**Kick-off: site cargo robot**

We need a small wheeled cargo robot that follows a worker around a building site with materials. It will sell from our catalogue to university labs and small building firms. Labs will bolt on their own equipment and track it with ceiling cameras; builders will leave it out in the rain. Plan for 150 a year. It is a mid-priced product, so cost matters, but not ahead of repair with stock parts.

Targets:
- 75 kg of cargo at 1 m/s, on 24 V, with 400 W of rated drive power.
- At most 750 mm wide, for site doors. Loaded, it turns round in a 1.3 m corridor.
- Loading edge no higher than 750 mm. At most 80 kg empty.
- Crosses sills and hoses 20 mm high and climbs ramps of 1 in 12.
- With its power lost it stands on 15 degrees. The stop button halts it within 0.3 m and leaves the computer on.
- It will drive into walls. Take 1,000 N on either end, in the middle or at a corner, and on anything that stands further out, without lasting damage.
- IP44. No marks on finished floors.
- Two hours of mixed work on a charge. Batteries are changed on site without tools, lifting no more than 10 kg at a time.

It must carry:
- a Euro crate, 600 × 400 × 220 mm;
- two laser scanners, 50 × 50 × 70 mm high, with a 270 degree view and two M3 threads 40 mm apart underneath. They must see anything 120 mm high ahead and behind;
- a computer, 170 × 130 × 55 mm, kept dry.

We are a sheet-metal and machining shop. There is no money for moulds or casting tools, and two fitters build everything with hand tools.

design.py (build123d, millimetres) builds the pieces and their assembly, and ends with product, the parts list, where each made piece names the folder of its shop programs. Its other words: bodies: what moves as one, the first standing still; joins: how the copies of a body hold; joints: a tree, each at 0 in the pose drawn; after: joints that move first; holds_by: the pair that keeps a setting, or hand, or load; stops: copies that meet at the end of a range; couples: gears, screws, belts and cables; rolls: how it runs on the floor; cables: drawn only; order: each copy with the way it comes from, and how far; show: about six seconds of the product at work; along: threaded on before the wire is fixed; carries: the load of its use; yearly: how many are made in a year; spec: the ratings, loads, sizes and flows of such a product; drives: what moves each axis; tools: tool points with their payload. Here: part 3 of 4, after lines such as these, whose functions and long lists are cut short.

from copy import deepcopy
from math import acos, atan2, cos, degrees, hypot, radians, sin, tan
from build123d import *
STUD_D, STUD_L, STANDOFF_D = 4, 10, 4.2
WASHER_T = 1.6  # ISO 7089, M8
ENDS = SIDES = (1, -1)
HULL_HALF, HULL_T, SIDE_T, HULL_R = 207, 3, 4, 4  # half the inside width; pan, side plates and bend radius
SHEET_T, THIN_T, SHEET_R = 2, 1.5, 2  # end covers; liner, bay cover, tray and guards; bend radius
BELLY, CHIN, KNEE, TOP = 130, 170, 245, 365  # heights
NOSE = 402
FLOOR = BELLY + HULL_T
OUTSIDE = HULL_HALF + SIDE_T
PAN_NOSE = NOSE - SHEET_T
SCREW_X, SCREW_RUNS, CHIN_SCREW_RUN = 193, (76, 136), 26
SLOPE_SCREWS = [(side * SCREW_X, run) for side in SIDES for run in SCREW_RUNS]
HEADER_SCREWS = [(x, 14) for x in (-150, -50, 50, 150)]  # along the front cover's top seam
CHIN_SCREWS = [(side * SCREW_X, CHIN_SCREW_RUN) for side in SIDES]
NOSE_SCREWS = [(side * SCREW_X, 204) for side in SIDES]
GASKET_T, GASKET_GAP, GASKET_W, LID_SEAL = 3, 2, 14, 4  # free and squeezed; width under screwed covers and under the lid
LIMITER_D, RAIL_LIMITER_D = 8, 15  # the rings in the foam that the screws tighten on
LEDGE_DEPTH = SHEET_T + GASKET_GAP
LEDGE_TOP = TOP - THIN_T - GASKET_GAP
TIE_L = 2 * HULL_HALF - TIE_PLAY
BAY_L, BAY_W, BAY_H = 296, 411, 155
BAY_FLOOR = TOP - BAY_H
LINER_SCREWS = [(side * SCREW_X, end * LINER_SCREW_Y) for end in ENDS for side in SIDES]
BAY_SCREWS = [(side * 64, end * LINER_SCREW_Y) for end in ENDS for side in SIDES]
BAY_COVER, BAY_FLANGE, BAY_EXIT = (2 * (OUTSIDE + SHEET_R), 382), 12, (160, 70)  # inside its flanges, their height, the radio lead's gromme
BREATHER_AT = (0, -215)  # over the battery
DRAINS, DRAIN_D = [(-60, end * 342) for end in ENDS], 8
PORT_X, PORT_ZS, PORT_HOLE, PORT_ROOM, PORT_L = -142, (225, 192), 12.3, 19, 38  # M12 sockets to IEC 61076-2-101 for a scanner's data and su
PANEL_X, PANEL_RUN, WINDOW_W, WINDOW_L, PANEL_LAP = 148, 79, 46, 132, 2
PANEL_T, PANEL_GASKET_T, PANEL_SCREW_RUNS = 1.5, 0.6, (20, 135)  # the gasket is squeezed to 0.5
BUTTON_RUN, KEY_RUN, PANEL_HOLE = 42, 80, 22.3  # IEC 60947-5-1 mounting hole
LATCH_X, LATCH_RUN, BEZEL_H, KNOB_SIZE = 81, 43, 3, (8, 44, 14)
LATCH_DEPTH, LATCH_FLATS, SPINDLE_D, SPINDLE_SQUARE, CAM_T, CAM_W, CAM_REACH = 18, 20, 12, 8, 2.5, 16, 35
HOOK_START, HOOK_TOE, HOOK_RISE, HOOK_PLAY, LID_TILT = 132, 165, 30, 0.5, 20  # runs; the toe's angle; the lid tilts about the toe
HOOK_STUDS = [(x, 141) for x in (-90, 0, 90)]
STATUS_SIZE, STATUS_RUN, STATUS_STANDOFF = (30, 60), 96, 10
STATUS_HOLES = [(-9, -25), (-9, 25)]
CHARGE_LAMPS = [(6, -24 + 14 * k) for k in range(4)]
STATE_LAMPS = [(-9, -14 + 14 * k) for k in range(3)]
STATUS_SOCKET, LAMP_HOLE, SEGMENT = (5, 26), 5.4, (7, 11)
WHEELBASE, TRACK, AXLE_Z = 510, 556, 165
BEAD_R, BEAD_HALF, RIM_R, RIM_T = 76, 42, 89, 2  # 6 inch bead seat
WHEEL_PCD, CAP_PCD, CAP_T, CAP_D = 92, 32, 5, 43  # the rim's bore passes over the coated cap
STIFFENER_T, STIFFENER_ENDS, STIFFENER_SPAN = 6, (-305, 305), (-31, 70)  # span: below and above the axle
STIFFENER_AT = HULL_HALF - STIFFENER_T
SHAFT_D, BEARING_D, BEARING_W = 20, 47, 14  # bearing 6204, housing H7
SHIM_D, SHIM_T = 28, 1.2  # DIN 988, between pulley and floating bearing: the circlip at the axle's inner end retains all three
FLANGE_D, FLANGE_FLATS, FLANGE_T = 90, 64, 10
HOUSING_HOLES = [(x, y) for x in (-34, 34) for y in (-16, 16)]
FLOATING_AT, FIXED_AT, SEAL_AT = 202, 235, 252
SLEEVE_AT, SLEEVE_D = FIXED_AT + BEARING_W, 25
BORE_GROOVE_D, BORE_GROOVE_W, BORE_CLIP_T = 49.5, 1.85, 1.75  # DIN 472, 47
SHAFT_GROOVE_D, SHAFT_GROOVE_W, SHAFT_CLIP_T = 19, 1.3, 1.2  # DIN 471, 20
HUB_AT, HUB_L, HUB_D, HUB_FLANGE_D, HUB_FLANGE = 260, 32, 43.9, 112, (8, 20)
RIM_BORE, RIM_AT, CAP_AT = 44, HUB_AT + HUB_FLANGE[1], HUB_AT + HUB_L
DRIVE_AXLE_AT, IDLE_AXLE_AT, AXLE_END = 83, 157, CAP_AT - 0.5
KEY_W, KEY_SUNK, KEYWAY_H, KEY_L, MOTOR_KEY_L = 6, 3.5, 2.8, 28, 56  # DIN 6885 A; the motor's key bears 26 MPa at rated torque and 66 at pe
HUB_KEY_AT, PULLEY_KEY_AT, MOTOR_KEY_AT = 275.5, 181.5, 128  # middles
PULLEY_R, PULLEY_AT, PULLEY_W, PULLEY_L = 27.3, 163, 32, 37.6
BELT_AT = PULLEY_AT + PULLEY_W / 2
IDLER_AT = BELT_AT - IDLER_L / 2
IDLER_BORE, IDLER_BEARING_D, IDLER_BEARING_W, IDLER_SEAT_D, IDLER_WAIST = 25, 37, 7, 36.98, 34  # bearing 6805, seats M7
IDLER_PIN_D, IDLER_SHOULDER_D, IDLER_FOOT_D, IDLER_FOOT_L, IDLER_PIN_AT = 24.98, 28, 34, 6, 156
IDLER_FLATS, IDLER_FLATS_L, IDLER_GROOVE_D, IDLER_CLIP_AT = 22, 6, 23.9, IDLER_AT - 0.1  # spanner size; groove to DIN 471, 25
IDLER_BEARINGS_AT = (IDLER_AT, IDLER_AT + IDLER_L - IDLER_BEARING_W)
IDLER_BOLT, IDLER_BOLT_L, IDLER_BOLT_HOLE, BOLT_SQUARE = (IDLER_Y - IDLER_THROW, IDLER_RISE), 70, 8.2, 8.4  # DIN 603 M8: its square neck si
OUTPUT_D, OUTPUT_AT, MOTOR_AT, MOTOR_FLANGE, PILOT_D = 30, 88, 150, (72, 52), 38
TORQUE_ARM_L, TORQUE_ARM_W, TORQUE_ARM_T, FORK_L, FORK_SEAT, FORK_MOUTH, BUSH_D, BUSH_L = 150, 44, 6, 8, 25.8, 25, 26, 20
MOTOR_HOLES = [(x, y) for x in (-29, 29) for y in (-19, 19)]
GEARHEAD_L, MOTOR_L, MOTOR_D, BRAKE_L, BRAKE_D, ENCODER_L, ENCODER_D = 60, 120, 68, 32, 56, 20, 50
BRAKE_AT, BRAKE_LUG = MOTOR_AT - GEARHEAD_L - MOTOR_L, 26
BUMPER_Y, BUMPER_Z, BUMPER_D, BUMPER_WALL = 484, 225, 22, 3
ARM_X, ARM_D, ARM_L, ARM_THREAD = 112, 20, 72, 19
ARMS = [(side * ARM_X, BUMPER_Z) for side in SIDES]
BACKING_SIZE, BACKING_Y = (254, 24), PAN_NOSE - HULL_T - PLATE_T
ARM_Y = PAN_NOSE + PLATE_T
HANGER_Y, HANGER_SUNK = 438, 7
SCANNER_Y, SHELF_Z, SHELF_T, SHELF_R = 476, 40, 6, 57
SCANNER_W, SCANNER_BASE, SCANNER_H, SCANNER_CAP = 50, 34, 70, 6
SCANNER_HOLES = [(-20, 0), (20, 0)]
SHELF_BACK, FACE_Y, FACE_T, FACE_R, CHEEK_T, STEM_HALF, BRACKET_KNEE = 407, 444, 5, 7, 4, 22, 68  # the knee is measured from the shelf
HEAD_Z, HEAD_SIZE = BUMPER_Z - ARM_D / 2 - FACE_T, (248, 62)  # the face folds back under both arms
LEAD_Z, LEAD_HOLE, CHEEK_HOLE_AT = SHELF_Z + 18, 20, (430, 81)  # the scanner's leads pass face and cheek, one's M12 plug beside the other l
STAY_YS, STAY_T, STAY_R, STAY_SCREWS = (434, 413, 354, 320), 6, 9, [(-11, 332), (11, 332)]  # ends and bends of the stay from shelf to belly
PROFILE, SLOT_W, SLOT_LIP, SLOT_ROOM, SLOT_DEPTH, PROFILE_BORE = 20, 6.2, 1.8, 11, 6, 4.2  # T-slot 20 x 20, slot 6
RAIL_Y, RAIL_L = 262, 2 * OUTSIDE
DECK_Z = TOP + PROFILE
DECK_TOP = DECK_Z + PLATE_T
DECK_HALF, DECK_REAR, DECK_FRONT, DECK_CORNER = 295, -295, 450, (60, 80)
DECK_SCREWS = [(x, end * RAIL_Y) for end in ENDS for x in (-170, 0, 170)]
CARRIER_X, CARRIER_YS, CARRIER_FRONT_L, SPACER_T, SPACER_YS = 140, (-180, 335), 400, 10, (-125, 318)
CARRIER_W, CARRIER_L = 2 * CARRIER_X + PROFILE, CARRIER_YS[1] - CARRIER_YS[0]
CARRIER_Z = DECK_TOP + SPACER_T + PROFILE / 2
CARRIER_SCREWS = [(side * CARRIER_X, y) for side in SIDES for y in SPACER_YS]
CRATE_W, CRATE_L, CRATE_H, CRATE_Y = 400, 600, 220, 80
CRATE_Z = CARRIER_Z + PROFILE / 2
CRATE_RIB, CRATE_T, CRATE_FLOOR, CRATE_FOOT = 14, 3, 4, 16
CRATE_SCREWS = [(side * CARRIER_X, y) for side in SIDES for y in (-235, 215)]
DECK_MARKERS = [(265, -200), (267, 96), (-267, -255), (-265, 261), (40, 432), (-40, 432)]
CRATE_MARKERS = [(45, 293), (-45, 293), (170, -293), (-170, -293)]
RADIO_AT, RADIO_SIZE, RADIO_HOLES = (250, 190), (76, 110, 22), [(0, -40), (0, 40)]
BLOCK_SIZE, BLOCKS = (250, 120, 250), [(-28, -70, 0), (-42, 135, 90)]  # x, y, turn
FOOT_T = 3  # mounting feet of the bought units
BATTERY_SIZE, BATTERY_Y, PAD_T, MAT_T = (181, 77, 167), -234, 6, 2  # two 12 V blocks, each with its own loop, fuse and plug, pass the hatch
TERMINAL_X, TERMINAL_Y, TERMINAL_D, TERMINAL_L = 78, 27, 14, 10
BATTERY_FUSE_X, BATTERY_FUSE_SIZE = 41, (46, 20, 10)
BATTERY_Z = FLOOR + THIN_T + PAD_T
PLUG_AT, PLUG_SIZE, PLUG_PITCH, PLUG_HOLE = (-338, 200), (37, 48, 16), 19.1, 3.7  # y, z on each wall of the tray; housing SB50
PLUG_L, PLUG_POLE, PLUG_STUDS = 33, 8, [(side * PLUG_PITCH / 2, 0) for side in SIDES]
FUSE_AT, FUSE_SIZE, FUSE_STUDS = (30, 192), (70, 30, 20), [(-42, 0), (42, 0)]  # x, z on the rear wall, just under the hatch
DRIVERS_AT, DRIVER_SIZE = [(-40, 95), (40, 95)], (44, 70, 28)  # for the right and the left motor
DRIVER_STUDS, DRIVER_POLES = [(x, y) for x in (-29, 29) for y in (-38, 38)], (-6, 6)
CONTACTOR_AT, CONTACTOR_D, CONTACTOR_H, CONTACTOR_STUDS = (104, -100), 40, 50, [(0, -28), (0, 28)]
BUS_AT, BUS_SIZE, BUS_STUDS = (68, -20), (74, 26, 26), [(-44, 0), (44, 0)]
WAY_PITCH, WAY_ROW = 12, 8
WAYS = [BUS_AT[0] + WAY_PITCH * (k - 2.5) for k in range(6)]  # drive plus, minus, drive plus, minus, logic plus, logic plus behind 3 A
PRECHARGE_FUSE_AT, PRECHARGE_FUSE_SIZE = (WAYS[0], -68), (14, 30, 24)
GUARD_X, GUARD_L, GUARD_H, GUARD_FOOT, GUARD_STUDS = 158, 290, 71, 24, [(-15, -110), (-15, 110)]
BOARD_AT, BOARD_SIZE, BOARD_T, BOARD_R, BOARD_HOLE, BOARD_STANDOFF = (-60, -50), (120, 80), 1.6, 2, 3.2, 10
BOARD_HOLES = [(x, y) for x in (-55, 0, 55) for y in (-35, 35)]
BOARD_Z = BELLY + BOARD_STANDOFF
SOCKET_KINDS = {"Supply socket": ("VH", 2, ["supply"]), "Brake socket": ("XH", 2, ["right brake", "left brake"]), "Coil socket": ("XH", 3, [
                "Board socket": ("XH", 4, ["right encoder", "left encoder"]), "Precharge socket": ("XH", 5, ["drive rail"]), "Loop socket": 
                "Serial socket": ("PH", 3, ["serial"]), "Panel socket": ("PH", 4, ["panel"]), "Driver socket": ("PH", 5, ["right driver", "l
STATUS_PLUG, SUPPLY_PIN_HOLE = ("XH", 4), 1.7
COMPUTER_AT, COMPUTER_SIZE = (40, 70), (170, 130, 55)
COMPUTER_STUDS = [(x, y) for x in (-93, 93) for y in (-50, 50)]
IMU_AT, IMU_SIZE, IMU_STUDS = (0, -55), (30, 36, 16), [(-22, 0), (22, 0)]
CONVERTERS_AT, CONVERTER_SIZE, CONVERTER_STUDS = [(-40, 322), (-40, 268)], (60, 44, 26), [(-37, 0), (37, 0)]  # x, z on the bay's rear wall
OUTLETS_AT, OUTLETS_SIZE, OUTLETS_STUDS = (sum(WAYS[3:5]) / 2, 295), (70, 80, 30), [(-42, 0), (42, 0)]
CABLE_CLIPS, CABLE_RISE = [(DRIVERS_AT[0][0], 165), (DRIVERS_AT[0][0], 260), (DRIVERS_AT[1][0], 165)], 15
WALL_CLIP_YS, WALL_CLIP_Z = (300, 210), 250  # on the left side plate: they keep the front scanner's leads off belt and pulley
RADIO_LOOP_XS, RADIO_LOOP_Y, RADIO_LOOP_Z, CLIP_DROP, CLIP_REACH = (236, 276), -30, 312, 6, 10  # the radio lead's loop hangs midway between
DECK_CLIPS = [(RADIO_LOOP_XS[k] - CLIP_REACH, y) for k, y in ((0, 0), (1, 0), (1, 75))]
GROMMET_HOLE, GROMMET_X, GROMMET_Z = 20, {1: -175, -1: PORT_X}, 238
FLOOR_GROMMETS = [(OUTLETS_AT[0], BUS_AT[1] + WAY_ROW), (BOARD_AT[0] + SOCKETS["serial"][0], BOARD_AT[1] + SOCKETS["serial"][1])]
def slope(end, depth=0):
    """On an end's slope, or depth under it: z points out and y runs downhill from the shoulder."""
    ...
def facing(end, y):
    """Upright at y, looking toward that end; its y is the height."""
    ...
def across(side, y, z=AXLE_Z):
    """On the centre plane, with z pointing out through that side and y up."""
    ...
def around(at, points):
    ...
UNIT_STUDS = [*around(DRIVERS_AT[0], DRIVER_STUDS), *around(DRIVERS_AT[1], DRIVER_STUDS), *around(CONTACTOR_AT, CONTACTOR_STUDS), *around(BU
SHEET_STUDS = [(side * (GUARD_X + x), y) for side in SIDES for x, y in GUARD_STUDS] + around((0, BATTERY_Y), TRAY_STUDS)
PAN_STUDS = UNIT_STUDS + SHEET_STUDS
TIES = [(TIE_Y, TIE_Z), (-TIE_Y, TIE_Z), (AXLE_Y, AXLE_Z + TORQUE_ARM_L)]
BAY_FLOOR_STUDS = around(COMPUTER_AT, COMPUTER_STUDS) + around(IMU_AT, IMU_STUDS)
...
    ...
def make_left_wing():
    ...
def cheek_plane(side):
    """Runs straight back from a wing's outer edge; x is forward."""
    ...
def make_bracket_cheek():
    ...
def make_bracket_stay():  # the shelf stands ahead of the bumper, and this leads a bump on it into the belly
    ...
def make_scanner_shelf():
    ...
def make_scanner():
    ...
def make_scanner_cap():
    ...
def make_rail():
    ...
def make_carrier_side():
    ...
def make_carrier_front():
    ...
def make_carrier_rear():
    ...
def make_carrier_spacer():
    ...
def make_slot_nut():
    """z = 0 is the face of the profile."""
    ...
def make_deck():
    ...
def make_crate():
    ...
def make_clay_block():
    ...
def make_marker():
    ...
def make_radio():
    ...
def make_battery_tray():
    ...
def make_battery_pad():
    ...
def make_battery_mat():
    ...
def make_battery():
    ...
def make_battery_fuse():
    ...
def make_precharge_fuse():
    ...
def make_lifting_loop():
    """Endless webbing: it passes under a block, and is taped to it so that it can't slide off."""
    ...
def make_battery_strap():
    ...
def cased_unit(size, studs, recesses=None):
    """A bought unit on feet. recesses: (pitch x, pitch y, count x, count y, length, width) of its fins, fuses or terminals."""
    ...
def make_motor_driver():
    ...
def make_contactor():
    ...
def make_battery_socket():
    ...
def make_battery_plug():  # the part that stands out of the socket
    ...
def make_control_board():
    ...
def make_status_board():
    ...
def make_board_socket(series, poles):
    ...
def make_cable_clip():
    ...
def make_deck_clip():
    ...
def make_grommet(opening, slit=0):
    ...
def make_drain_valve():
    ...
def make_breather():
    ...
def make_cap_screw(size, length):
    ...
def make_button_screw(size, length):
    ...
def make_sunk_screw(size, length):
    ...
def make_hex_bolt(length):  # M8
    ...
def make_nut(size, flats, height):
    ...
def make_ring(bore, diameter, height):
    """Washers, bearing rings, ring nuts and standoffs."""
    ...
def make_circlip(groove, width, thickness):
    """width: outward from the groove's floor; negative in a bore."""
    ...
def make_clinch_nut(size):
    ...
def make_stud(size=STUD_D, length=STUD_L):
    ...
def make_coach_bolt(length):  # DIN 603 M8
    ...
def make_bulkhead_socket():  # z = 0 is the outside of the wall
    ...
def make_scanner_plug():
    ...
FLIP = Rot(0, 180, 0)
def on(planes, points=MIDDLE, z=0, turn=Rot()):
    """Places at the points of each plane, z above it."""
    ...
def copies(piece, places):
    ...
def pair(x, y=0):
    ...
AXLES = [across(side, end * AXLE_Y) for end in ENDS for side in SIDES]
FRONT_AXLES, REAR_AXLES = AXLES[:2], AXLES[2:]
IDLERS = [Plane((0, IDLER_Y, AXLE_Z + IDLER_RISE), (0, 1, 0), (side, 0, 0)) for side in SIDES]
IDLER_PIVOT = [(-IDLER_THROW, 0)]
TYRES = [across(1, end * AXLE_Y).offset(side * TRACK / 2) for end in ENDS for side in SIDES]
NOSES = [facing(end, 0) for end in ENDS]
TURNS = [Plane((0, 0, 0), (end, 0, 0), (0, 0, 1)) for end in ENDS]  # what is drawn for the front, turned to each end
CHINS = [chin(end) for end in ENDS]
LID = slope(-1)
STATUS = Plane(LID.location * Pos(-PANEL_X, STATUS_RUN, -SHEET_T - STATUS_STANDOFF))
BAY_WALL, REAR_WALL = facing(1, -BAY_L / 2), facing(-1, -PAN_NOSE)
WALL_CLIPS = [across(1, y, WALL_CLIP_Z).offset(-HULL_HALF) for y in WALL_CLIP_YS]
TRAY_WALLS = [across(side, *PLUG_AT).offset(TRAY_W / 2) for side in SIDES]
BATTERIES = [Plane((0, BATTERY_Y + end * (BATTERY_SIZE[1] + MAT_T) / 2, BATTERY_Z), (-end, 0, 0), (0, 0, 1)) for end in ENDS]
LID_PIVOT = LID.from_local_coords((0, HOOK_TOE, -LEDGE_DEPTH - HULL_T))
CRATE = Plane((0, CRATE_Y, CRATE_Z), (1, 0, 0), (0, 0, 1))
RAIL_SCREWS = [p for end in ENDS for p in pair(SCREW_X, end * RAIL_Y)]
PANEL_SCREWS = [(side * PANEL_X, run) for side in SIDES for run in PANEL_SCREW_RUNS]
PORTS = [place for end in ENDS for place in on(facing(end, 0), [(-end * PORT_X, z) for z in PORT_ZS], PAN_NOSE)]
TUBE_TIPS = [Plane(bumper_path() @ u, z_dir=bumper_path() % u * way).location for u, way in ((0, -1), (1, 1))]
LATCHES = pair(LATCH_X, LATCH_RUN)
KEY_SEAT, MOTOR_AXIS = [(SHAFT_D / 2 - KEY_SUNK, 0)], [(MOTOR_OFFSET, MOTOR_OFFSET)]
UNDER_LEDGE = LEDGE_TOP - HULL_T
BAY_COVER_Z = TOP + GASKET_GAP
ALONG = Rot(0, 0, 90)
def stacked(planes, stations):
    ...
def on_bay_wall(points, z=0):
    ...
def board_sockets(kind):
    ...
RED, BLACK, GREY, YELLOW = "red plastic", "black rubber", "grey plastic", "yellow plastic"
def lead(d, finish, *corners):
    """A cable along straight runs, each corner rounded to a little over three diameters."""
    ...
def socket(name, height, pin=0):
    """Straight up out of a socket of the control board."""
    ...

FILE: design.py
def bay_leads():
    (pc_x, pc_y), (outlet_x, outlet_z) = COMPUTER_AT, OUTLETS_AT
    pc_left, pc_right, pc_rear, pc_z = pc_x - COMPUTER_SIZE[0] / 2, pc_x + COMPUTER_SIZE[0] / 2, pc_y - COMPUTER_SIZE[1] / 2, BAY_FLOOR + 40
    wall_y, outlet_low = -BAY_L / 2 + 16, outlet_z - OUTLETS_SIZE[1] / 2
    data_z, power_z, under_deck, radio_z, radio_y = GROMMET_Z + 3, GROMMET_Z - 3, DECK_Z - CLIP_DROP, DECK_TOP + RADIO_SIZE[2] / 2, RADIO_AT[1] - RADIO_SIZE[1] / 2

    def at_end(end, *points):
        return [(x, end * y, z) for x, y, z in points]

    def from_scanner(end, x, way_out, port_z):
        return at_end(end, (x, SCANNER_Y - SCANNER_W / 2, LEAD_Z), (x, 428, LEAD_Z), (x, 428, 120), *way_out, (PORT_X, way_out[-1][1], port_z), (PORT_X, PAN_NOSE + PORT_L, port_z))

    def from_port(end, k, z, y):
        clip_x, clip_z, (first, last) = CABLE_RISE - HULL_HALF, WALL_CLIP_Z - DRIVER_POLES[k], WALL_CLIP_YS
        way = [(clip_x, first + 15, clip_z), (clip_x, last - 15, clip_z), (GROMMET_X[end], 162, z)] if end > 0 else [(GROMMET_X[end], 330, z)]
        return [*at_end(end, (PORT_X, PAN_NOSE - 16, PORT_ZS[k]), (PORT_X, 368, PORT_ZS[k]), *way), (GROMMET_X[end], y, z)]

    data_way = [(-40, 427, 180), (-120, 427, 180), (PORT_X, 462, 180)]
    power_way = [(-25, 433, 180), (-118, 433, 180), (-118, 454, PORT_ZS[1])]
    inner, outer = RADIO_LOOP_XS
    loop = [(x, RADIO_LOOP_Y, z) for x, z in ((inner, under_deck), (inner, RADIO_LOOP_Z), (outer, RADIO_LOOP_Z), (outer, under_deck))]
    return [
        *[lead(3, finish, (outlet_x + dx, FLOOR_GROMMETS[0][1], FLOOR + BUS_SIZE[2]), (outlet_x + dx, FLOOR_GROMMETS[0][1], 244), (outlet_x + dx, wall_y, 244), (outlet_x + dx, wall_y, outlet_low))
          for finish, dx in ((RED, 4), (BLACK, -4))],  # block to outlets
        *[lead(4, BLACK, (x + CONVERTER_SIZE[0] / 2, wall_y, z + dz), (outlet_x - OUTLETS_SIZE[0] / 2, wall_y, z + dz))
          for x, z in CONVERTERS_AT for dz in (-7, 7)],  # twin cores into and out of each converter
        lead(4, BLACK, (95, OUTLETS_SIZE[2] - BAY_L / 2, 262), (95, -60, 262), (95, -30, pc_z), (95, pc_rear, pc_z)),  # twin core to the computer
        lead(3, GREY, (IMU_AT[0], IMU_AT[1] + IMU_SIZE[1] / 2, BAY_FLOOR + 10), (IMU_AT[0], pc_rear, BAY_FLOOR + 10)),  # USB
        lead(3, GREY, *socket("serial", pc_z), (FLOOR_GROMMETS[1][0], pc_y - 35, pc_z), (pc_left, pc_y - 35, pc_z)),
        *[lead(3.5, BLACK, *from_scanner(end, x, way, z)) for end in ENDS for x, way, z in zip((-3, 3), (data_way, power_way), PORT_ZS)],  # scanners to their plugs
        *[lead(3.5, BLACK, *from_port(end, 0, data_z, pc_y + 20 * end), (pc_left, pc_y + 20 * end, data_z)) for end in ENDS],  # scanners' Ethernet
        *[lead(3.5, BLACK, *from_port(end, 1, power_z, -100 + 5 * end),
               (outlet_x + 20 * end, -100 + 5 * end, power_z), (outlet_x + 20 * end, wall_y, power_z), (outlet_x + 20 * end, wall_y, outlet_low))
          for end in ENDS],  # scanners' twin-core supply
        lead(3.5, BLACK, (pc_right, pc_y, pc_z), (*BAY_EXIT, pc_z), (*BAY_EXIT, under_deck), (inner, BAY_EXIT[1], under_deck), *loop,
             (outer, radio_y - 20, under_deck), (DECK_HALF + 7, radio_y - 20, under_deck), (DECK_HALF + 7, radio_y - 20, radio_z),
             (RADIO_AT[0], radio_y - 20, radio_z), (RADIO_AT[0], radio_y, radio_z)),  # radio's USB, clipped on both sides of its service loop
    ]


# ---------------------------------------------------------------- names of copies, and steps of assembly
def nth(piece, k, each=1):
    """The k-th set of a piece's copies, counted from 0."""
    return [f"{piece}-{k * each + i + 1}" for i in range(each)]


def every(piece, count):
    return nth(piece, 0, count)


def put(names, way, travel=40):
    return {"put": [names] if isinstance(names, str) else names, "from": list(way), "travel": travel}


def lowered(names, *moves):
    """Down into the open hull and then to its place; the moves are given from the place outward."""
    return {"put": [names] if isinstance(names, str) else names, "path": [*map(list, moves), [0, 0, 300]]}


def group(name, first, *steps):
    return {"group": name, "steps": [{"put": first}, *steps]}


def joined(names, to, how):
    return [[name, to, how] for name in names]


ABOVE, BELOW, RIGHT, AHEAD = Vector(0, 0, 1), Vector(0, 0, -1), Vector(1, 0, 0), Vector(0, 1, 0)
WHEELS = ["front right", "front left", "rear right", "rear left"]
HANDS = ["right", "left"]
SHAFTS = every("Drive axle", 2) + every("Idle axle", 2)
LEDGES = ["Front ledge-1", "Front ledge-2", "Right ledge-1", "Left ledge-1"]
HEADERS = ["Front header-1", "Rear header-1"]
CLIPS = every("Cable clip", len(CABLE_CLIPS + WALL_CLIPS))
ON_FLOOR, ON_WALL = CLIPS[:len(CABLE_CLIPS)], CLIPS[len(CABLE_CLIPS):]
BOARD_SOCKETS = [copy for kind, (_, _, names) in SOCKET_KINDS.items() for copy in every(kind, len(names))]


def wheel_body(k):
    singles = ["Seal sleeve", "Axle shim", "Pulley key", "Pulley", "Hub key", "Hub", "Hub cap", "Axle bolt", "Rim", "Tyre"]
    inboard = [f"{piece}-{k % 2 + 1}" for piece in (["Motor key", "Motor circlip", "Output shaft"] if k < 2 else ["Pulley circlip"])]
    return [SHAFTS[k], *[f"{piece}-{k + 1}" for piece in singles], *inboard, *nth("Axle bearing inner", k, 2), *nth("Cap screw", k, 4), *nth("Wheel bolt", k, 4)]


def bearing(name, k):
    return nth(f"{name} bearing inner", k) + nth(f"{name} bearing outer", k)


def hull_steps():
    yield {"put": ["Belly pan-1"]}
    yield put(every("Floor stud", len(PAN_STUDS)) + every("Board standoff", len(BOARD_HOLES)), BELOW)
    yield put(every("Fuse stud", 2), -AHEAD)
    yield put(every("Stay nut", 4), ABOVE)
    for k, face in enumerate(CHINS):
        yield put(nth("Chin nut", k, 2), -face.z_dir, 20)
        yield lowered(nth("Nose nut", k, 2), NOSES[k].z_dir * -20)
    for k, side in enumerate(SIDES):
        yield put(nth("Side plate", k), RIGHT * side)
    for k, name in enumerate(LEDGES):
        on_slope = put(nth("Cover nut", k, 2), -slope(1).z_dir, 10) if k < 2 else put(nth("Panel nut", 3 - k, 2), -LID.z_dir, 10)
        yield group(name.lower(), [name], put(nth("Liner nut", k) + nth("Rail nut", k), BELOW, 10), on_slope)
        yield put("@" + name.lower(), ABOVE, 150)
    yield group("front header", HEADERS[:1], put(every("Header nut", len(HEADER_SCREWS)), -slope(1).z_dir, 10))
    yield put("@front header", ABOVE)
    yield put(HEADERS[1], ABOVE)
    yield put(every("Drain valve", 2), ABOVE)
    for k, side in enumerate(SIDES):  # through the front opening, leaning inward
        yield group(HANDS[k] + " stiffener", nth("Stiffener", k), put(nth("Housing nut", k, 4) + nth("Housing nut", k + 2, 4), RIGHT * -side))
        yield {"put": [f"@{HANDS[k]} stiffener"], "turn": {"at": [side * STIFFENER_AT, 0, AXLE_Z + STIFFENER_SPAN[0]], "axis": [0, -side, 0], "angle": 60},
               "path": [[-side * 100, 0, 130], [0, 750, 0]]}


def axle_steps(k):
    out, name = AXLES[k].z_dir, WHEELS[k] + " axle"
    yield group(name, nth("Bearing housing", k), put(nth("Bore circlip", 2 * k), out), put(SHAFTS[k], -out, 120),
                put(bearing("Axle", 2 * k + 1), out, 70), put(nth("Bore circlip", 2 * k + 1), out, 60), put(bearing("Axle", 2 * k), -out, 150),
                put(nth("Axle shim", k), -out, 130), put(nth("Seal sleeve", k), out, 60), put(nth("Lip seal", k), out, 60),
                put(nth("Hub key", k) + nth("Pulley key", k) + (nth("Motor key", k) if k < 2 else []), AXLES[k].x_dir))
    yield put("@" + name, out, 150)
    yield put(nth("Housing screw", k, 4), out)


def belt_steps(k):
    out, hand = AXLES[k].z_dir, HANDS[k]
    # The slack belt is looped over both pulleys; the three come through the front opening and slide on together.
    yield group(hand + " belt", nth("Pulley", k) + nth("Pulley", k + 2), {"put": nth("Belt", k), "in_place": "wound"})
    yield {"put": [f"@{hand} belt"], "path": [list(-out * 125), [0, 0, 130], [0, 750, 0]]}
    yield put(nth("Pulley circlip", k), -out)
    yield group(hand + " roller", nth("Idler roller", k), put(bearing("Idler", 2 * k), -out), put(bearing("Idler", 2 * k + 1), out),
                put(nth("Idler sleeve", k), out, 50), put(nth("Idler circlip", k), -out))
    yield put(nth("Tensioner bolt", k), out, 80)
    for name in (f"@{hand} roller", f"Tensioner washer-{k + 1}", f"Tensioner nut-{k + 1}"):
        yield lowered(name, -out * 110)


def motor_steps(k):
    out, hand = AXLES[k].z_dir, HANDS[k]
    yield group(hand + " drive", [f"{piece}-{k + 1}" for piece in ("Gearhead", "Motor", "Brake", "Encoder", "Output shaft")],
                put(nth("Torque arm", k), out), put(nth("Motor screw", k, 4), out))
    yield lowered(f"@{hand} drive", -out * (PULLEY_AT - DRIVE_AXLE_AT + 2), AHEAD * -20, ABOVE * 15, AHEAD * -190)
    yield put(nth("Motor circlip", k), -out)


def tie_steps():
    yield group("torque bar", ["Tie bar-3"], *[put(nth("Torque bush", k), RIGHT * side, 80) for k, side in enumerate(SIDES)])
    yield lowered("@torque bar", ABOVE * 25, AHEAD * -145)
    for k, end in enumerate(ENDS):
        yield lowered(nth("Tie bar", k), AHEAD * -end * 130)
    for k, side in enumerate(SIDES):
        yield put(nth("Tie screw", k, len(TIES)), RIGHT * side)

def electric_steps():
    out = LID.z_dir
    yield lowered(ON_FLOOR, ABOVE * 9, AHEAD * -130)
    yield put(every("Belt guard", 2) + every("Motor driver", 2) + ["Contactor-1", "Distribution block-1", "Precharge fuse-1"], ABOVE, 260)
    yield group("control board", ["Control board-1"], put(BOARD_SOCKETS, ABOVE))
    yield put("@control board", ABOVE, 260)
    yield put(every("Board screw", len(BOARD_HOLES)), ABOVE)
    yield lowered("Fuse holder-1", AHEAD * 20)
    yield lowered(every("Fuse nut", 2), AHEAD * 30)
    yield group("tray", ["Battery tray-1"], *[put(nth(piece, k, each), RIGHT * side * way) for k, side in enumerate(SIDES)
                                              for piece, each, way in (("Tray stud", 2, -1), ("Battery socket", 1, 1), ("Tray nut", 2, 1))], put("Battery pad-1", ABOVE, 100))
    yield lowered("@tray", ABOVE * 10, AHEAD * 25, ABOVE * 45, AHEAD * 200)
    yield put(every("Floor nut", len(PAN_STUDS)), ABOVE)
    yield group("stop panel", ["Stop panel-1"], put(["Stop button-1", "Key switch-1"], out, 50), put(every("Ring nut", 2), -out, 50))
    yield group("status board", ["Status board-1"], put(every("Charge lamp", 4) + every("State lamp", 3), out), put("Status socket-1", -out))
    yield group("status panel", ["Status panel-1"], put(every("Status standoff", 2) + ["Power button-1"], out, 50), put("Ring nut-3", -out, 50),
                put("@status board", -out, 50), put(every("Status screw", 2), -out), put("Lamp window-1", out))
    yield put(every("Panel gasket", 2), out)
    yield put("@stop panel", out, 60)
    yield put("@status panel", out, 60)
    yield put(every("Panel screw", 4), out)
    yield group("bay", ["Bay liner-1"], put(nth("Bay stud", 0, 6) + every("Bay cover nut", 4), BELOW), put(nth("Bay stud", 1, 6), -AHEAD),
                put(every("Grommet", 2) + ["Computer-1", "Inertial unit-1"], ABOVE, 170), put("Grommet-3", -AHEAD),
                put(["Grommet-4", "Converter 12 V-1", "Converter 5 V-1", "Outlet block-1"], AHEAD), put(nth("Bay nut", 0, 6), ABOVE), put(nth("Bay nut", 1, 6), AHEAD),
                put("Breather-1", ABOVE), put("Breather nut-1", BELOW), put(every("Liner gasket", 2), BELOW), put(every("Liner limiter", 4) + every("Rail limiter", 4), BELOW))
    yield put("@bay", ABOVE, 180)
    yield group("bay cover", ["Bay cover-1"], put("Bay gasket-1", BELOW), put(every("Bay limiter", 8), BELOW), put("Sealing grommet-1", ABOVE))
    yield put("@bay cover", ABOVE)
    yield put(every("Liner screw", 8), ABOVE)


def nose_steps(k):
    out = NOSES[k].z_dir
    yield lowered(nth("Bulkhead socket", k, 2), -out * 35, RIGHT * 60)
    yield put(nth("Bulkhead nut", k, 2), out)
    yield lowered(nth("Backing bar", k), -out * 280)
    yield put(nth("Bumper foot", k, 2), out)
    yield put(nth("Bumper arm", k, 2), out)
    yield lowered(nth("Arm bolt", k, 2), -out * 280)


def end_steps(k):
    out, name = NOSES[k].z_dir, ("front", "rear")[k]
    if k == 0:
        yield group("front cover", ["Front cover-1"], put("Front gasket-1", -slope(1).z_dir, 20), put(every("Cover limiter", 8), -slope(1).z_dir, 20))
        yield put("@front cover", out, 200)
        yield put(every("Cover screw", 8), slope(1).z_dir)
    else:
        yield put("Rear cover-1", out, 120)
    yield put(nth("Chin screw", k, 2), CHINS[k].z_dir)
    yield put(nth("Nose screw", k, 2), out)
    yield put(nth("Bumper tube", k), out)
    yield put(nth("Bumper screw", k, 2), out)
    for plug, tip in zip(nth("Tube plug", k, 2), TUBE_TIPS):
        yield put(plug, Plane(TURNS[k].location * tip).z_dir, 20)
    yield group(name + " scanner", nth("Bracket face", k), put(nth("Hanger nut", k, 2), BELOW, 10), put(nth("Scanner shelf", k), BELOW),
                put(nth("Right wing", k), TURNS[k].x_dir, 120), put(nth("Left wing", k), -TURNS[k].x_dir, 120), put(nth("Bracket cheek", k, 2), -out, 80),
                put(nth("Bracket stay", k), -out), put(nth("Scanner", k) + nth("Scanner cap", k), out, 100), put(nth("Scanner screw", k, 2), BELOW, 20))
    yield put(f"@{name} scanner", BELOW, 20)
    yield put(nth("Hanger screw", k, 2), ABOVE)
    yield put(nth("Stay screw", k, 2), BELOW)
    yield put(nth("Scanner plug", k, 2), out, 20)


def battery_steps():
    """Each block is wired on the bench and lowered through the hatch by its loop; a change needs no tool."""
    rear, hatch = BATTERIES[1].origin.Y, DECK_REAR - 1 - BATTERY_SIZE[1] / 2
    for k, block in enumerate(BATTERIES):
        name = ("front", "rear")[k] + " battery"
        yield group(name, nth("Battery", k), {"put": nth("Lifting loop", k), "in_place": "wound"}, put(nth("Battery fuse", k), ABOVE), *[put("Battery mat-1", -AHEAD)] * (k == 0))
        yield lowered("@" + name, ABOVE * 2 + AHEAD * (rear - block.origin.Y), ABOVE * 17, AHEAD * (hatch - rear))
    yield {"put": ["Battery strap-1"], "in_place": "threaded"}
    for k, side in enumerate(SIDES):
        yield lowered(nth("Battery plug", k), ABOVE * 16, RIGHT * -side * 30)


def lid_steps():
    """With its latches turned open, the lid is hooked on the sill and swung down."""
    out = LID.z_dir
    yield group("lid", ["Battery lid-1"], put(every("Hook stud", 3) + every("Lid buffer", 4), out), put(["Lid gasket-1", "Lid hook-1"], -out), put(every("Hook nut", 3), -out),
                *[put([f"Latch-{k}", f"Latch knob-{k}", f"Latch button-{k}"], out) for k in (1, 2)], put(["Ring nut-4", "Ring nut-5"], -out),
                put(every("Latch catch", 2), -out), put(every("Latch screw", 2), -out))
    yield {"put": ["@lid"], "turn": {"at": list(LID_PIVOT), "axis": list(RIGHT), "angle": LID_TILT}, "path": [list(LID.y_dir * -14), list(out * 80)]}


def wheel_steps(k):
    out = AXLES[k].z_dir
    yield put(nth("Hub", k), out)
    yield put(nth("Hub cap", k), out)
    yield put(nth("Cap screw", k, 4) + nth("Axle bolt", k), out)
    yield put(nth("Rim", k) + nth("Tyre", k), out, 120)
    yield put(nth("Wheel bolt", k, 4), out, 80)


def deck_steps():
    yield put(every("Rail", 2), ABOVE)
    yield put(every("Deck nut", 6), RIGHT, RAIL_L)
    yield put(every("Rail screw", 4), ABOVE)
    yield group("deck", ["Deck-1"], put(every("Carrier spacer", 2) + ["Radio-1"], ABOVE), put(every("Carrier side", 2), ABOVE),
                put(every("Carrier nut", 4) + every("Crate nut", 4), AHEAD, CARRIER_L), put(every("Carrier screw", 4) + every("Radio screw", 2), BELOW),
                put(every("Deck clip", 3), BELOW), put(every("Clip screw", 3), BELOW),
                put(["Carrier front-1", "Carrier rear-1"], ABOVE), put(nth("Corner screw", 0, 2), AHEAD), put(nth("Corner screw", 1, 2), -AHEAD))
    yield put("@deck", ABOVE)
    yield put(every("Deck screw", 6) + every("Deck marker", len(DECK_MARKERS)), ABOVE)
    yield put("Crate-1", ABOVE)
    yield put(every("Crate washer", 4), ABOVE)
    yield put(every("Crate screw", 4) + every("Crate marker", 4), ABOVE)
    for k, end in enumerate(ENDS):
        yield {"put": nth("Marker nut", k, 2), "path": [[0, 0, -10], [0, end * 40, 0]]}


def made(material, finish, *names):
    return {name: {"folder": name.lower().replace(" ", "_"), "material": material, "finish": finish} for name in names}


def standard(designation, *names, **more):
    return {name: {"bought": designation, **more} for name in names}


def unit(designation, finish, grams, **more):
    return {"bought": designation, "finish": finish, "grams": grams, **more}


def threads(size, pitch, start, stop, points=MIDDLE, male=False):
    return [{"male": male, "d": size, "pitch": pitch, "from": [x, y, start], "to": [x, y, stop]} for x, y in points]


GEARMOTOR = "brushed DC gear motor 24 V, 200 W at its hollow shaft 20, 79:1, with spring-applied brake 0.5 N m and quadrature encoder"
WHEEL = "pneumatic wheel 13 x 5.00-6, grey non-marking tyre with chevron lugs"
SCANNER = "planar laser scanner 270 deg, 12 V 4 W, Ethernet"
LATCH = "quarter-turn latch 22 mm with wing knob, cam and detent at both ends"
CONNECTOR = "two-pole battery connector SB50, 50 A"
COAT, TEAL, ANODISED = "#1c1c1e paint", "#3fb596 paint", "black anodised"

if __name__ == "__main__":
    stud, nut, slot_nut, key, marker = make_stud(), make_nut(4, 7, 3.2), make_slot_nut(), make_key(KEY_L), make_marker()
    m3, m4, m6, m8 = make_button_screw(3, 10), make_button_screw(4, 10), make_button_screw(6, 16), make_hex_bolt(16)
    clinch_nut, clinch_m6 = make_clinch_nut(4), make_clinch_nut(6)
    shaft_clip, limiter = make_circlip(SHAFT_GROOVE_D, 2, SHAFT_CLIP_T), make_ring(4.3, LIMITER_D, GASKET_GAP)
    converter = cased_unit(CONVERTER_SIZE, CONVERTER_STUDS, (6, 0, 9, 1, 3, 50))
    assembly = Compound(children=[
        Location() * make_belly_pan(),  # Belly pan-1
        *copies(make_side_plate(), stacked([across(1, 0, 0)], (HULL_HALF, -OUTSIDE))),  # Side plate
        *copies(make_front_ledge(), on(Plane.XY, pair(SCREW_X))),  # Front ledge
        Rot(0, 0, 180) * make_left_ledge(),  # Left ledge-1
        Rot(0, 0, 180) * make_right_ledge(),  # Right ledge-1
        Location() * make_front_header(),  # Front header-1
        Rot(0, 0, 180) * make_rear_header(),  # Rear header-1
        *copies(make_stiffener(), stacked([across(1, 0)], (STIFFENER_AT, -HULL_HALF))),  # Stiffener
        *copies(make_tie_bar(), on(across(1, 0, 0), TIES, -TIE_L / 2)),  # Tie bar
        *copies(m6, on([across(side, *tie) for side in SIDES for tie in TIES], z=OUTSIDE)),  # Tie screw
        *copies(make_drain_valve(), on(Plane.XY, DRAINS, FLOOR)),  # Drain valve
        *copies(stud, on(Plane.XY, PAN_STUDS, BELLY)),  # Floor stud
        *copies(nut, on(Plane.XY, UNIT_STUDS, FLOOR + FOOT_T) + on(Plane.XY, SHEET_STUDS, FLOOR + THIN_T)),  # Floor nut

        *copies(make_bearing_housing(), on(AXLES, z=STIFFENER_AT)),  # Bearing housing
        *copies(make_cap_screw(6, 25), on(AXLES, HOUSING_HOLES, OUTSIDE + FLANGE_T)),  # Housing screw
        *copies(clinch_m6, on(AXLES, HOUSING_HOLES, STIFFENER_AT, FLIP)),  # Housing nut
        *copies(make_axle_bearing_inner(), stacked(AXLES, (FLOATING_AT, FIXED_AT))),  # Axle bearing inner
        *copies(make_ring(29.2, BEARING_D, BEARING_W), stacked(AXLES, (FLOATING_AT, FIXED_AT))),  # Axle bearing outer
        *copies(make_circlip(BORE_GROOVE_D, -3.6, BORE_CLIP_T), stacked(AXLES, (FIXED_AT - BORE_CLIP_T, SLEEVE_AT))),  # Bore circlip
        *copies(make_lip_seal(), on(AXLES, z=SEAL_AT)),  # Lip seal
        *copies(make_drive_axle(), on(FRONT_AXLES)),  # Drive axle
        *copies(make_idle_axle(), on(REAR_AXLES)),  # Idle axle
        *copies(make_ring(SHAFT_D, SHIM_D, SHIM_T), on(AXLES, z=FLOATING_AT - SHIM_T)),  # Axle shim
        *copies(make_seal_sleeve(), on(AXLES, z=SLEEVE_AT)),  # Seal sleeve
        *copies(key, on(AXLES, KEY_SEAT, HUB_KEY_AT)),  # Hub key
        *copies(make_hub(), on(AXLES, z=HUB_AT)),  # Hub
        *copies(make_hub_cap(), on(AXLES, z=CAP_AT)),  # Hub cap
        *copies(make_button_screw(5, 12), on(AXLES, circle_of(CAP_PCD, 45), CAP_AT + CAP_T)),  # Cap screw
        *copies(m8, on(AXLES, z=CAP_AT + CAP_T)),  # Axle bolt
        *copies(make_rim(), on(AXLES, z=TRACK / 2)),  # Rim
        *copies(make_tyre(), on(TYRES)),  # Tyre
        *copies(m8, on(AXLES, circle_of(WHEEL_PCD), RIM_AT + 2 * RIM_T)),  # Wheel bolt

        *copies(key, on(AXLES, KEY_SEAT, PULLEY_KEY_AT)),  # Pulley key
        *copies(make_pulley(), on(AXLES, z=PULLEY_AT)),  # Pulley
        *copies(shaft_clip, on(REAR_AXLES, z=PULLEY_AT - SHAFT_CLIP_T)),  # Pulley circlip
        *copies(make_belt(), stacked([across(1, 0)], (BELT_AT, -BELT_AT))),  # Belt
        *copies(make_coach_bolt(IDLER_BOLT_L), on(IDLERS, IDLER_PIVOT, OUTSIDE)),  # Tensioner bolt
        *copies(make_ring(8.4, 16, WASHER_T), on(IDLERS, IDLER_PIVOT, IDLER_PIN_AT, FLIP)),  # Tensioner washer
        *copies(make_nut(8, 13, 6.8), on(IDLERS, IDLER_PIVOT, IDLER_PIN_AT - WASHER_T, FLIP)),  # Tensioner nut
        *copies(make_idler_sleeve(), on(IDLERS, z=IDLER_PIN_AT)),  # Idler sleeve
        *copies(make_idler_roller(), on(IDLERS, z=IDLER_AT)),  # Idler roller
        *copies(make_ring(IDLER_BORE, 28.8, IDLER_BEARING_W), stacked(IDLERS, IDLER_BEARINGS_AT)),  # Idler bearing inner
        *copies(make_ring(29.4, IDLER_BEARING_D, IDLER_BEARING_W), stacked(IDLERS, IDLER_BEARINGS_AT)),  # Idler bearing outer
        *copies(make_circlip(IDLER_GROOVE_D, 2, SHAFT_CLIP_T), on(IDLERS, z=IDLER_CLIP_AT - SHAFT_CLIP_T)),  # Idler circlip
        *copies(make_belt_guard(), on(TURNS, [(GUARD_X, 0)], FLOOR)),  # Belt guard

        *copies(make_gearhead(), on(FRONT_AXLES, z=MOTOR_AT)),  # Gearhead
        *copies(make_motor(), on(FRONT_AXLES, MOTOR_AXIS, MOTOR_AT - GEARHEAD_L)),  # Motor
        *copies(make_brake(), on(FRONT_AXLES, MOTOR_AXIS, BRAKE_AT)),  # Brake
        *copies(make_encoder(), on(FRONT_AXLES, MOTOR_AXIS, BRAKE_AT - BRAKE_L)),  # Encoder
        *copies(make_output_shaft(), on(FRONT_AXLES, z=OUTPUT_AT)),  # Output shaft
        *copies(make_key(MOTOR_KEY_L), on(FRONT_AXLES, KEY_SEAT, MOTOR_KEY_AT)),  # Motor key
        *copies(shaft_clip, on(FRONT_AXLES, z=OUTPUT_AT - SHAFT_CLIP_T)),  # Motor circlip
        *copies(make_torque_arm(), on(FRONT_AXLES, z=MOTOR_AT)),  # Torque arm
        *copies(make_cap_screw(6, 16), on(FRONT_AXLES, MOTOR_HOLES, MOTOR_AT + TORQUE_ARM_T)),  # Motor screw
        *copies(make_torque_bush(), on(FRONT_AXLES, [(0, TORQUE_ARM_L)], MOTOR_AT + TORQUE_ARM_T / 2)),  # Torque bush

        Pos(0, BATTERY_Y, FLOOR) * make_battery_tray(),  # Battery tray-1
        Pos(0, BATTERY_Y, FLOOR + THIN_T) * make_battery_pad(),  # Battery pad-1
        *copies(make_battery(), on(BATTERIES)),  # Battery
        *copies(make_lifting_loop(), on(BATTERIES)),  # Lifting loop
        *copies(make_battery_fuse(), on(BATTERIES, [(BATTERY_FUSE_X, TERMINAL_Y)], BATTERY_SIZE[2])),  # Battery fuse
        *copies(make_battery_mat(), on(facing(1, BATTERY_Y - MAT_T / 2), [(0, BATTERY_Z + BATTERY_SIZE[2] / 2)])),  # Battery mat
        Pos(0, BATTERY_Y, FLOOR) * make_battery_strap(),  # Battery strap-1
        *copies(make_stud(3, 25), on(TRAY_WALLS, PLUG_STUDS, -THIN_T)),  # Tray stud
        *copies(make_nut(3, 5.5, 2.4), on(TRAY_WALLS, PLUG_STUDS, PLUG_SIZE[2])),  # Tray nut
        *copies(make_battery_socket(), on(TRAY_WALLS)),  # Battery socket
        *copies(make_battery_plug(), on(TRAY_WALLS, [(0, (PLUG_SIZE[1] + PLUG_L) / 2)])),  # Battery plug
        *copies(cased_unit(FUSE_SIZE, FUSE_STUDS, (21, 0, 3, 1, 14, 24)), on(REAR_WALL, [FUSE_AT], -HULL_T, FLIP)),  # Fuse holder
        *copies(stud, on(REAR_WALL, around(FUSE_AT, FUSE_STUDS), 0, FLIP)),  # Fuse stud
        *copies(nut, on(REAR_WALL, around(FUSE_AT, FUSE_STUDS), -HULL_T - FOOT_T, FLIP)),  # Fuse nut
        Pos(*CONTACTOR_AT, FLOOR) * make_contactor(),  # Contactor-1
        Pos(*BUS_AT, FLOOR) * cased_unit(BUS_SIZE, BUS_STUDS, (WAY_PITCH, 2 * WAY_ROW, len(WAYS), 2, 8, 6)),  # Distribution block-1
        Pos(*PRECHARGE_FUSE_AT, FLOOR) * make_precharge_fuse(),  # Precharge fuse-1
        *copies(make_motor_driver(), on(Plane.XY, DRIVERS_AT, FLOOR)),  # Motor driver
        *copies(make_cable_clip(), on(Plane.XY, CABLE_CLIPS, FLOOR) + on(WALL_CLIPS, turn=ALONG)),  # Cable clip
        *copies(make_ring(3, STANDOFF_D, BOARD_STANDOFF), on(Plane.XY, around(BOARD_AT, BOARD_HOLES), BELLY)),  # Board standoff
        Pos(*BOARD_AT, BOARD_Z) * make_control_board(),  # Control board-1
        *board_sockets("Supply socket"),  # Supply socket
        *board_sockets("Brake socket"),  # Brake socket
        *board_sockets("Coil socket"),  # Coil socket
        *board_sockets("Board socket"),  # Board socket
        *board_sockets("Precharge socket"),  # Precharge socket
        *board_sockets("Loop socket"),  # Loop socket
        *board_sockets("Serial socket"),  # Serial socket
        *board_sockets("Panel socket"),  # Panel socket
        *board_sockets("Driver socket"),  # Driver socket
        *copies(m3, on(Plane.XY, around(BOARD_AT, BOARD_HOLES), BOARD_Z + BOARD_T)),  # Board screw

        Location() * make_bay_liner(),  # Bay liner-1
        *copies(make_liner_gasket(), on(TURNS, z=TOP - THIN_T - GASKET_T)),  # Liner gasket
        *copies(limiter, on(Plane.XY, LINER_SCREWS, LEDGE_TOP)),  # Liner limiter
        *copies(make_ring(5.3, RAIL_LIMITER_D, GASKET_GAP), on(Plane.XY, RAIL_SCREWS, LEDGE_TOP)),  # Rail limiter
        *copies(clinch_nut, on(Plane.XY, BAY_SCREWS, TOP - THIN_T, FLIP)),  # Bay cover nut
        *copies(clinch_nut, on(Plane.XY, LINER_SCREWS, UNDER_LEDGE, FLIP)),  # Liner nut
        Pos(0, 0, BAY_COVER_Z) * make_bay_cover(),  # Bay cover-1
        Pos(0, 0, BAY_COVER_Z - GASKET_T) * make_bay_gasket(),  # Bay gasket-1
        *copies(limiter, on(Plane.XY, LINER_SCREWS + BAY_SCREWS, TOP)),  # Bay limiter
        *copies(make_button_screw(4, 16), on(Plane.XY, LINER_SCREWS + BAY_SCREWS, BAY_COVER_Z + THIN_T)),  # Liner screw
        *copies(stud, on(Plane.XY, BAY_FLOOR_STUDS, BAY_FLOOR - THIN_T) + on_bay_wall(BAY_WALL_STUDS, -THIN_T)),  # Bay stud
        *copies(nut, on(Plane.XY, BAY_FLOOR_STUDS, BAY_FLOOR + FOOT_T) + on_bay_wall(BAY_WALL_STUDS, FOOT_T)),  # Bay nut
        *copies(make_grommet(16), on(Plane.XY, FLOOR_GROMMETS, BAY_FLOOR)),  # Grommet
        *copies(make_grommet(16), [facing(-end, end * BAY_L / 2).location * Pos(end * GROMMET_X[end], GROMMET_Z) for end in ENDS]),  # Grommet
        Pos(*BAY_EXIT, BAY_COVER_Z + THIN_T) * make_grommet(3.2, slit=1),  # Sealing grommet-1
        Pos(*BREATHER_AT, TOP) * make_breather(),  # Breather-1
        Pos(*BREATHER_AT, TOP - THIN_T) * FLIP * make_nut(12, 15, 3),  # Breather nut-1
        Pos(*COMPUTER_AT, BAY_FLOOR) * cased_unit(COMPUTER_SIZE, COMPUTER_STUDS, (10, 0, 16, 1, 6, 140)),  # Computer-1
        Pos(*IMU_AT, BAY_FLOOR) * cased_unit(IMU_SIZE, IMU_STUDS),  # Inertial unit-1
        *copies(converter, on_bay_wall(CONVERTERS_AT[:1])),  # Converter 12 V
        *copies(converter, on_bay_wall(CONVERTERS_AT[1:])),  # Converter 5 V
        *copies(cased_unit(OUTLETS_SIZE, OUTLETS_STUDS, (20, 26, 3, 2, 14, 18)), on_bay_wall([OUTLETS_AT])),  # Outlet block

        Location() * make_front_cover(),  # Front cover-1
        *copies(make_front_gasket(), on(slope(1), z=-SHEET_T - GASKET_T)),  # Front gasket
        *copies(limiter, on(slope(1), SLOPE_SCREWS + HEADER_SCREWS, -LEDGE_DEPTH)),  # Cover limiter
        *copies(clinch_nut, on(slope(1), SLOPE_SCREWS, -LEDGE_DEPTH - HULL_T, FLIP)),  # Cover nut
        *copies(clinch_nut, on(slope(1), HEADER_SCREWS, -LEDGE_DEPTH - HULL_T, FLIP)),  # Header nut
        *copies(m4, on(slope(1), SLOPE_SCREWS + HEADER_SCREWS)),  # Cover screw
        Location() * make_rear_cover(),  # Rear cover-1
        *copies(clinch_nut, on(CHINS, CHIN_SCREWS, -SHEET_T - HULL_T, FLIP)),  # Chin nut
        *copies(m4, on(CHINS, CHIN_SCREWS)),  # Chin screw
        *copies(clinch_nut, on(NOSES, NOSE_SCREWS, PAN_NOSE - HULL_T, FLIP)),  # Nose nut
        *copies(m4, on(NOSES, NOSE_SCREWS, NOSE)),  # Nose screw
        *copies(make_bulkhead_socket(), PORTS),  # Bulkhead socket
        *copies(make_nut(12, 15, 3), PORTS),  # Bulkhead nut
        *copies(make_scanner_plug(), PORTS),  # Scanner plug
        *copies(make_battery_lid(), on(LID, z=-SHEET_T)),  # Battery lid
        *copies(make_lid_gasket(), on(LID, z=-SHEET_T - GASKET_T)),  # Lid gasket
        *copies(make_lid_hook(), on(LID, z=-SHEET_T)),  # Lid hook
        *copies(stud, on(LID, HOOK_STUDS, turn=FLIP)),  # Hook stud
        *copies(nut, on(LID, HOOK_STUDS, -SHEET_T - THIN_T, FLIP)),  # Hook nut
        *copies(make_lid_buffer(), on(LID, SLOPE_SCREWS)),  # Lid buffer
        *copies(make_latch(), on(LID, LATCHES)),  # Latch
        *copies(make_latch_knob(), on(LID, LATCHES)),  # Latch knob
        *copies(make_latch_button(), on(LID, LATCHES, BEZEL_H + KNOB_SIZE[2] - 3)),  # Latch button
        *copies(make_latch_catch(), on(LID, LATCHES)),  # Latch catch
        *copies(make_button_screw(5, 10), on(LID, LATCHES, -LATCH_DEPTH - CAM_T, FLIP)),  # Latch screw
        *copies(make_panel_gasket(), on(LID, pair(PANEL_X), -SHEET_T - PANEL_T - PANEL_GASKET_T)),  # Panel gasket
        *copies(make_stop_panel(), on(LID, [(PANEL_X, 0)], -SHEET_T - PANEL_T)),  # Stop panel
        *copies(make_status_panel(), on(LID, [(-PANEL_X, 0)], -SHEET_T - PANEL_T)),  # Status panel
        *copies(make_clinch_nut(3), on(LID, PANEL_SCREWS, -LEDGE_DEPTH - HULL_T, FLIP)),  # Panel nut
        *copies(m3, on(LID, PANEL_SCREWS, -SHEET_T)),  # Panel screw
        *copies(make_stop_button(), on(LID, [(PANEL_X, BUTTON_RUN)], -SHEET_T)),  # Stop button
        *copies(make_key_switch(), on(LID, [(PANEL_X, KEY_RUN)], -SHEET_T)),  # Key switch
        *copies(make_power_button(), on(LID, [(-PANEL_X, BUTTON_RUN)], -SHEET_T)),  # Power button
        *copies(make_ring(22, 28, 4), on(LID, [(PANEL_X, KEY_RUN), *pair(PANEL_X, BUTTON_RUN)], -SHEET_T - PANEL_T, FLIP) + on(LID, LATCHES, -SHEET_T, FLIP)),  # Ring nut
        *copies(make_ring(3, STANDOFF_D, STATUS_STANDOFF), on(STATUS, STATUS_HOLES, STATUS_STANDOFF, FLIP)),  # Status standoff
        *copies(make_status_board(), on(STATUS, z=-BOARD_T)),  # Status board
        *copies(make_charge_lamp(), on(STATUS, CHARGE_LAMPS)),  # Charge lamp
        *copies(make_state_lamp(), on(STATUS, STATE_LAMPS)),  # State lamp
        *copies(make_lamp_window(), on(STATUS, z=STATUS_STANDOFF)),  # Lamp window
        *copies(make_board_socket(*STATUS_PLUG), on(STATUS, [STATUS_SOCKET], -BOARD_T, FLIP)),  # Status socket
        *copies(m3, on(STATUS, STATUS_HOLES, -BOARD_T, FLIP)),  # Status screw

        *copies(make_backing_bar(), on(NOSES, [(0, BUMPER_Z)], BACKING_Y)),  # Backing bar
        *copies(make_bumper_foot(), on(NOSES, ARMS, PAN_NOSE)),  # Bumper foot
        *copies(make_bumper_arm(), on(NOSES, ARMS, ARM_Y)),  # Bumper arm
        *copies(make_hex_bolt(25), on(NOSES, ARMS, BACKING_Y, FLIP)),  # Arm bolt
        *copies(make_bumper_tube(), on(TURNS, [(0, BUMPER_Y)], BUMPER_Z)),  # Bumper tube
        *copies(make_tube_plug(), [place * tip for place in on(TURNS, [(0, BUMPER_Y)], BUMPER_Z) for tip in TUBE_TIPS]),  # Tube plug
        *copies(make_button_screw(6, 35), on(NOSES, ARMS, BUMPER_Y + BUMPER_D / 2)),  # Bumper screw

        *copies(make_scanner_shelf(), on(TURNS, [(0, SCANNER_Y)], SHELF_Z - SHELF_T)),  # Scanner shelf
        *copies(make_bracket_face(), on(TURNS, [(0, FACE_Y)], SHELF_Z)),  # Bracket face
        *copies(make_right_wing(), on(TURNS, turn=WINGS[0])),  # Right wing
        *copies(make_left_wing(), on(TURNS, turn=WINGS[1])),  # Left wing
        *copies(make_bracket_cheek(), [turn.location * cheek_plane(side).location for turn in TURNS for side in SIDES]),  # Bracket cheek
        *copies(make_bracket_stay(), on(TURNS)),  # Bracket stay
        *copies(clinch_m6, on(TURNS, STAY_SCREWS, FLOOR)),  # Stay nut
        *copies(m6, on(TURNS, STAY_SCREWS, BELLY - STAY_T, FLIP)),  # Stay screw
        *copies(make_clinch_nut(5), on(TURNS, pair(ARM_X, HANGER_Y), HEAD_Z, FLIP)),  # Hanger nut
        *copies(make_cap_screw(5, 20), on(TURNS, pair(ARM_X, HANGER_Y), BUMPER_Z + ARM_D / 2 - HANGER_SUNK)),  # Hanger screw
        *copies(make_scanner(), on(TURNS, [(0, SCANNER_Y)], SHELF_Z)),  # Scanner
        *copies(make_scanner_cap(), on(TURNS, [(0, SCANNER_Y)], SHELF_Z + SCANNER_H - SCANNER_CAP)),  # Scanner cap
        *copies(m3, on(TURNS, around((0, SCANNER_Y), SCANNER_HOLES), SHELF_Z - SHELF_T, FLIP)),  # Scanner screw

        *copies(make_rail(), on(TURNS, [(0, RAIL_Y)], TOP + PROFILE / 2)),  # Rail
        *copies(make_clinch_nut(5), on(Plane.XY, RAIL_SCREWS, UNDER_LEDGE, FLIP)),  # Rail nut
        *copies(make_cap_screw(5, 25), on(Plane.XY, RAIL_SCREWS, DECK_Z - SLOT_DEPTH)),  # Rail screw
        Pos(0, 0, DECK_Z) * make_deck(),  # Deck-1
        *copies(slot_nut, on(Plane.XY, DECK_SCREWS, DECK_Z)),  # Deck nut
        *copies(make_sunk_screw(5, 10), on(Plane.XY, DECK_SCREWS, DECK_TOP)),  # Deck screw
        *copies(make_carrier_spacer(), on(Plane.XY, [(0, y) for y in SPACER_YS], DECK_TOP + SPACER_T / 2)),  # Carrier spacer
        *copies(make_carrier_side(), on(Plane.XY, pair(CARRIER_X, sum(CARRIER_YS) / 2), CARRIER_Z, ALONG)),  # Carrier side
        Pos(0, CARRIER_YS[1] + PROFILE / 2, CARRIER_Z) * Rot(-90, 0, 0) * make_carrier_front(),  # Carrier front-1
        Pos(0, CARRIER_YS[0] - PROFILE / 2, CARRIER_Z) * Rot(90, 0, 0) * make_carrier_rear(),  # Carrier rear-1
        *copies(make_cap_screw(5, 25), on([facing(1, CARRIER_YS[1]), facing(-1, CARRIER_YS[0])], pair(CARRIER_X, CARRIER_Z), PROFILE - SLOT_DEPTH)),  # Corner screw
        *copies(slot_nut, on(Plane.XY, CARRIER_SCREWS, CARRIER_Z - PROFILE / 2, ALONG * FLIP)),  # Carrier nut
        *copies(make_button_screw(5, 20), on(Plane.XY, CARRIER_SCREWS, DECK_Z, FLIP)),  # Carrier screw
        CRATE.location * make_crate(),  # Crate-1
        *copies(slot_nut, on(CRATE, CRATE_SCREWS, 0, ALONG)),  # Crate nut
        *copies(make_ring(5.3, 15, 1.2), on(CRATE, CRATE_SCREWS, CRATE_FLOOR)),  # Crate washer
        *copies(make_button_screw(5, 10), on(CRATE, CRATE_SCREWS, CRATE_FLOOR + 1.2)),  # Crate screw
        *copies(marker, on(Plane.XY, DECK_MARKERS, DECK_TOP)),  # Deck marker
        *copies(marker, on(CRATE, CRATE_MARKERS, CRATE_H)),  # Crate marker
        *copies(nut, on(CRATE, CRATE_MARKERS, CRATE_H - CRATE_T, FLIP)),  # Marker nut
        Pos(*RADIO_AT, DECK_TOP) * make_radio(),  # Radio-1
        *copies(m4, on(Plane.XY, around(RADIO_AT, RADIO_HOLES), DECK_Z, FLIP)),  # Radio screw
        *copies(make_deck_clip(), on(Plane.XY, DECK_CLIPS, DECK_Z)),  # Deck clip
        *copies(make_button_screw(4, 6), on(Plane.XY, DECK_CLIPS, DECK_Z - THIN_T, FLIP)),  # Clip screw
        *copies(make_clay_block(), [Pos(x, y, CRATE_Z + CRATE_FLOOR) * Rot(0, 0, turn) for x, y, turn in BLOCKS]),  # Clay block
    ])

product = {
    "name": "Skid-steer site carrier",
    "yearly": 150,
    "pieces": {
        **made("aluminium 5052-H32", COAT, "Belly pan", "Side plate", "Front ledge", "Left ledge", "Right ledge", "Front header", "Rear header", "Bay liner", "Bay cover"),
        **made("aluminium 5052-H32", TEAL, "Front cover", "Rear cover", "Battery lid"),
        **made("aluminium 5052-H32", "#77787d paint", "Stop panel", "Status panel"),
        **made("aluminium 5052-H32", "aluminium", "Belt guard", "Battery tray", "Lid hook"),
        **made("aluminium 6061-T6", "aluminium", "Stiffener", "Tie bar", "Torque arm", "Idler roller", "Backing bar"),
        **made("aluminium 6061-T6", ANODISED, "Bearing housing", "Hub", "Bumper arm", "Bumper foot", "Deck", "Carrier spacer"),
        **made("aluminium 6063-T6", ANODISED, "Rail", "Carrier side", "Carrier front", "Carrier rear"),
        **made("steel C45", "blackened steel", "Drive axle", "Idle axle", "Idler sleeve"),
        **made("stainless steel 303", "stainless steel", "Seal sleeve"),
        **made("mild steel S235", COAT, "Hub cap"),
        **made("structural steel S355", COAT, "Bumper tube"),
        **made("aluminium 5052-H32", "#2a2a2c paint", "Scanner shelf", "Bracket face", "Right wing", "Left wing", "Bracket cheek", "Bracket stay"),
        **made("foam", "black foam", "Front gasket", "Lid gasket", "Liner gasket", "Bay gasket"),
        **made("PET", "clear", "Lamp window"),
        **made("rubber EPDM", "black rubber", "Battery pad", "Battery mat", "Panel gasket"),
        **made("FR4", "green", "Control board", "Status board"),
        "Gearhead": unit(GEARMOTOR, "aluminium", 1100, threads=threads(6, 1, 0, -14, MOTOR_HOLES)),
        "Motor": unit(GEARMOTOR, "black paint", 1700),
        "Brake": unit(GEARMOTOR, "zinc steel", 300),
        "Encoder": unit(GEARMOTOR, "dark grey plastic", 60),
        "Output shaft": unit(GEARMOTOR, "steel", 220),
        "Torque bush": unit("grooved polyurethane bush 16 x 32 x 20, groove 26 x 7, 90 Shore A", "black rubber", 12, material="TPU"),
        "Pulley": unit("timing pulley 8M-22S-21, bore 20 with keyway", "aluminium", 170, material="aluminium"),
        "Belt": unit("carbon-cord timing belt 8MGT-1200-21", "black rubber", 120, material="rubber"),
        "Rim": unit(WHEEL, "#141416 paint", 950, material="steel"),
        "Tyre": unit(WHEEL, "#aeaeaa rubber", 1650, material="rubber"),
        "Lip seal": unit("shaft seal DIN 3760 25 x 47 x 7", "black rubber", 14, material="rubber NBR"),
        "Battery": unit("sealed lead-acid battery 12 V 20 Ah, AGM", "dark grey plastic", 6500),
        "Battery strap": unit("webbing strap 25 with cam buckle", "blue fabric", 45, material="fabric"),
        "Lifting loop": unit("endless webbing sling 25", "blue fabric", 20, material="fabric"),
        "Battery fuse": unit("in-line holder with bolt-down fuse 60 A, 32 V", "black plastic", 25),
        "Battery socket": unit(CONNECTOR, "yellow plastic", 35),
        "Battery plug": unit(CONNECTOR, "yellow plastic", 30),
        "Fuse holder": unit("fuse holder with fuses 50 A, 15 A and 3 A, 32 V", "black plastic", 65),
        "Precharge fuse": unit("in-line holder with mini blade fuse 2 A, 32 V", "black plastic", 10),
        "Contactor": unit("contactor 80 A, coil 24 V 4 W", "black plastic", 190),
        "Distribution block": unit("terminal block 76 A, six ways with bridges", "grey plastic", 95),
        "Motor driver": unit("H-bridge motor driver 24 V 40 A on its heat sink", "aluminium", 200),
        "Converter 12 V": unit("DC-DC converter 24 V to 12 V 5 A", "aluminium", 120),
        "Converter 5 V": unit("DC-DC converter 24 V to 5 V 5 A", "aluminium", 120),
        "Outlet block": unit("fused terminal block 5, 12 and 24 V, 5 A each", "black plastic", 110),
        "Computer": unit("fanless computer 12 V 35 W", "dark grey paint", 1100),
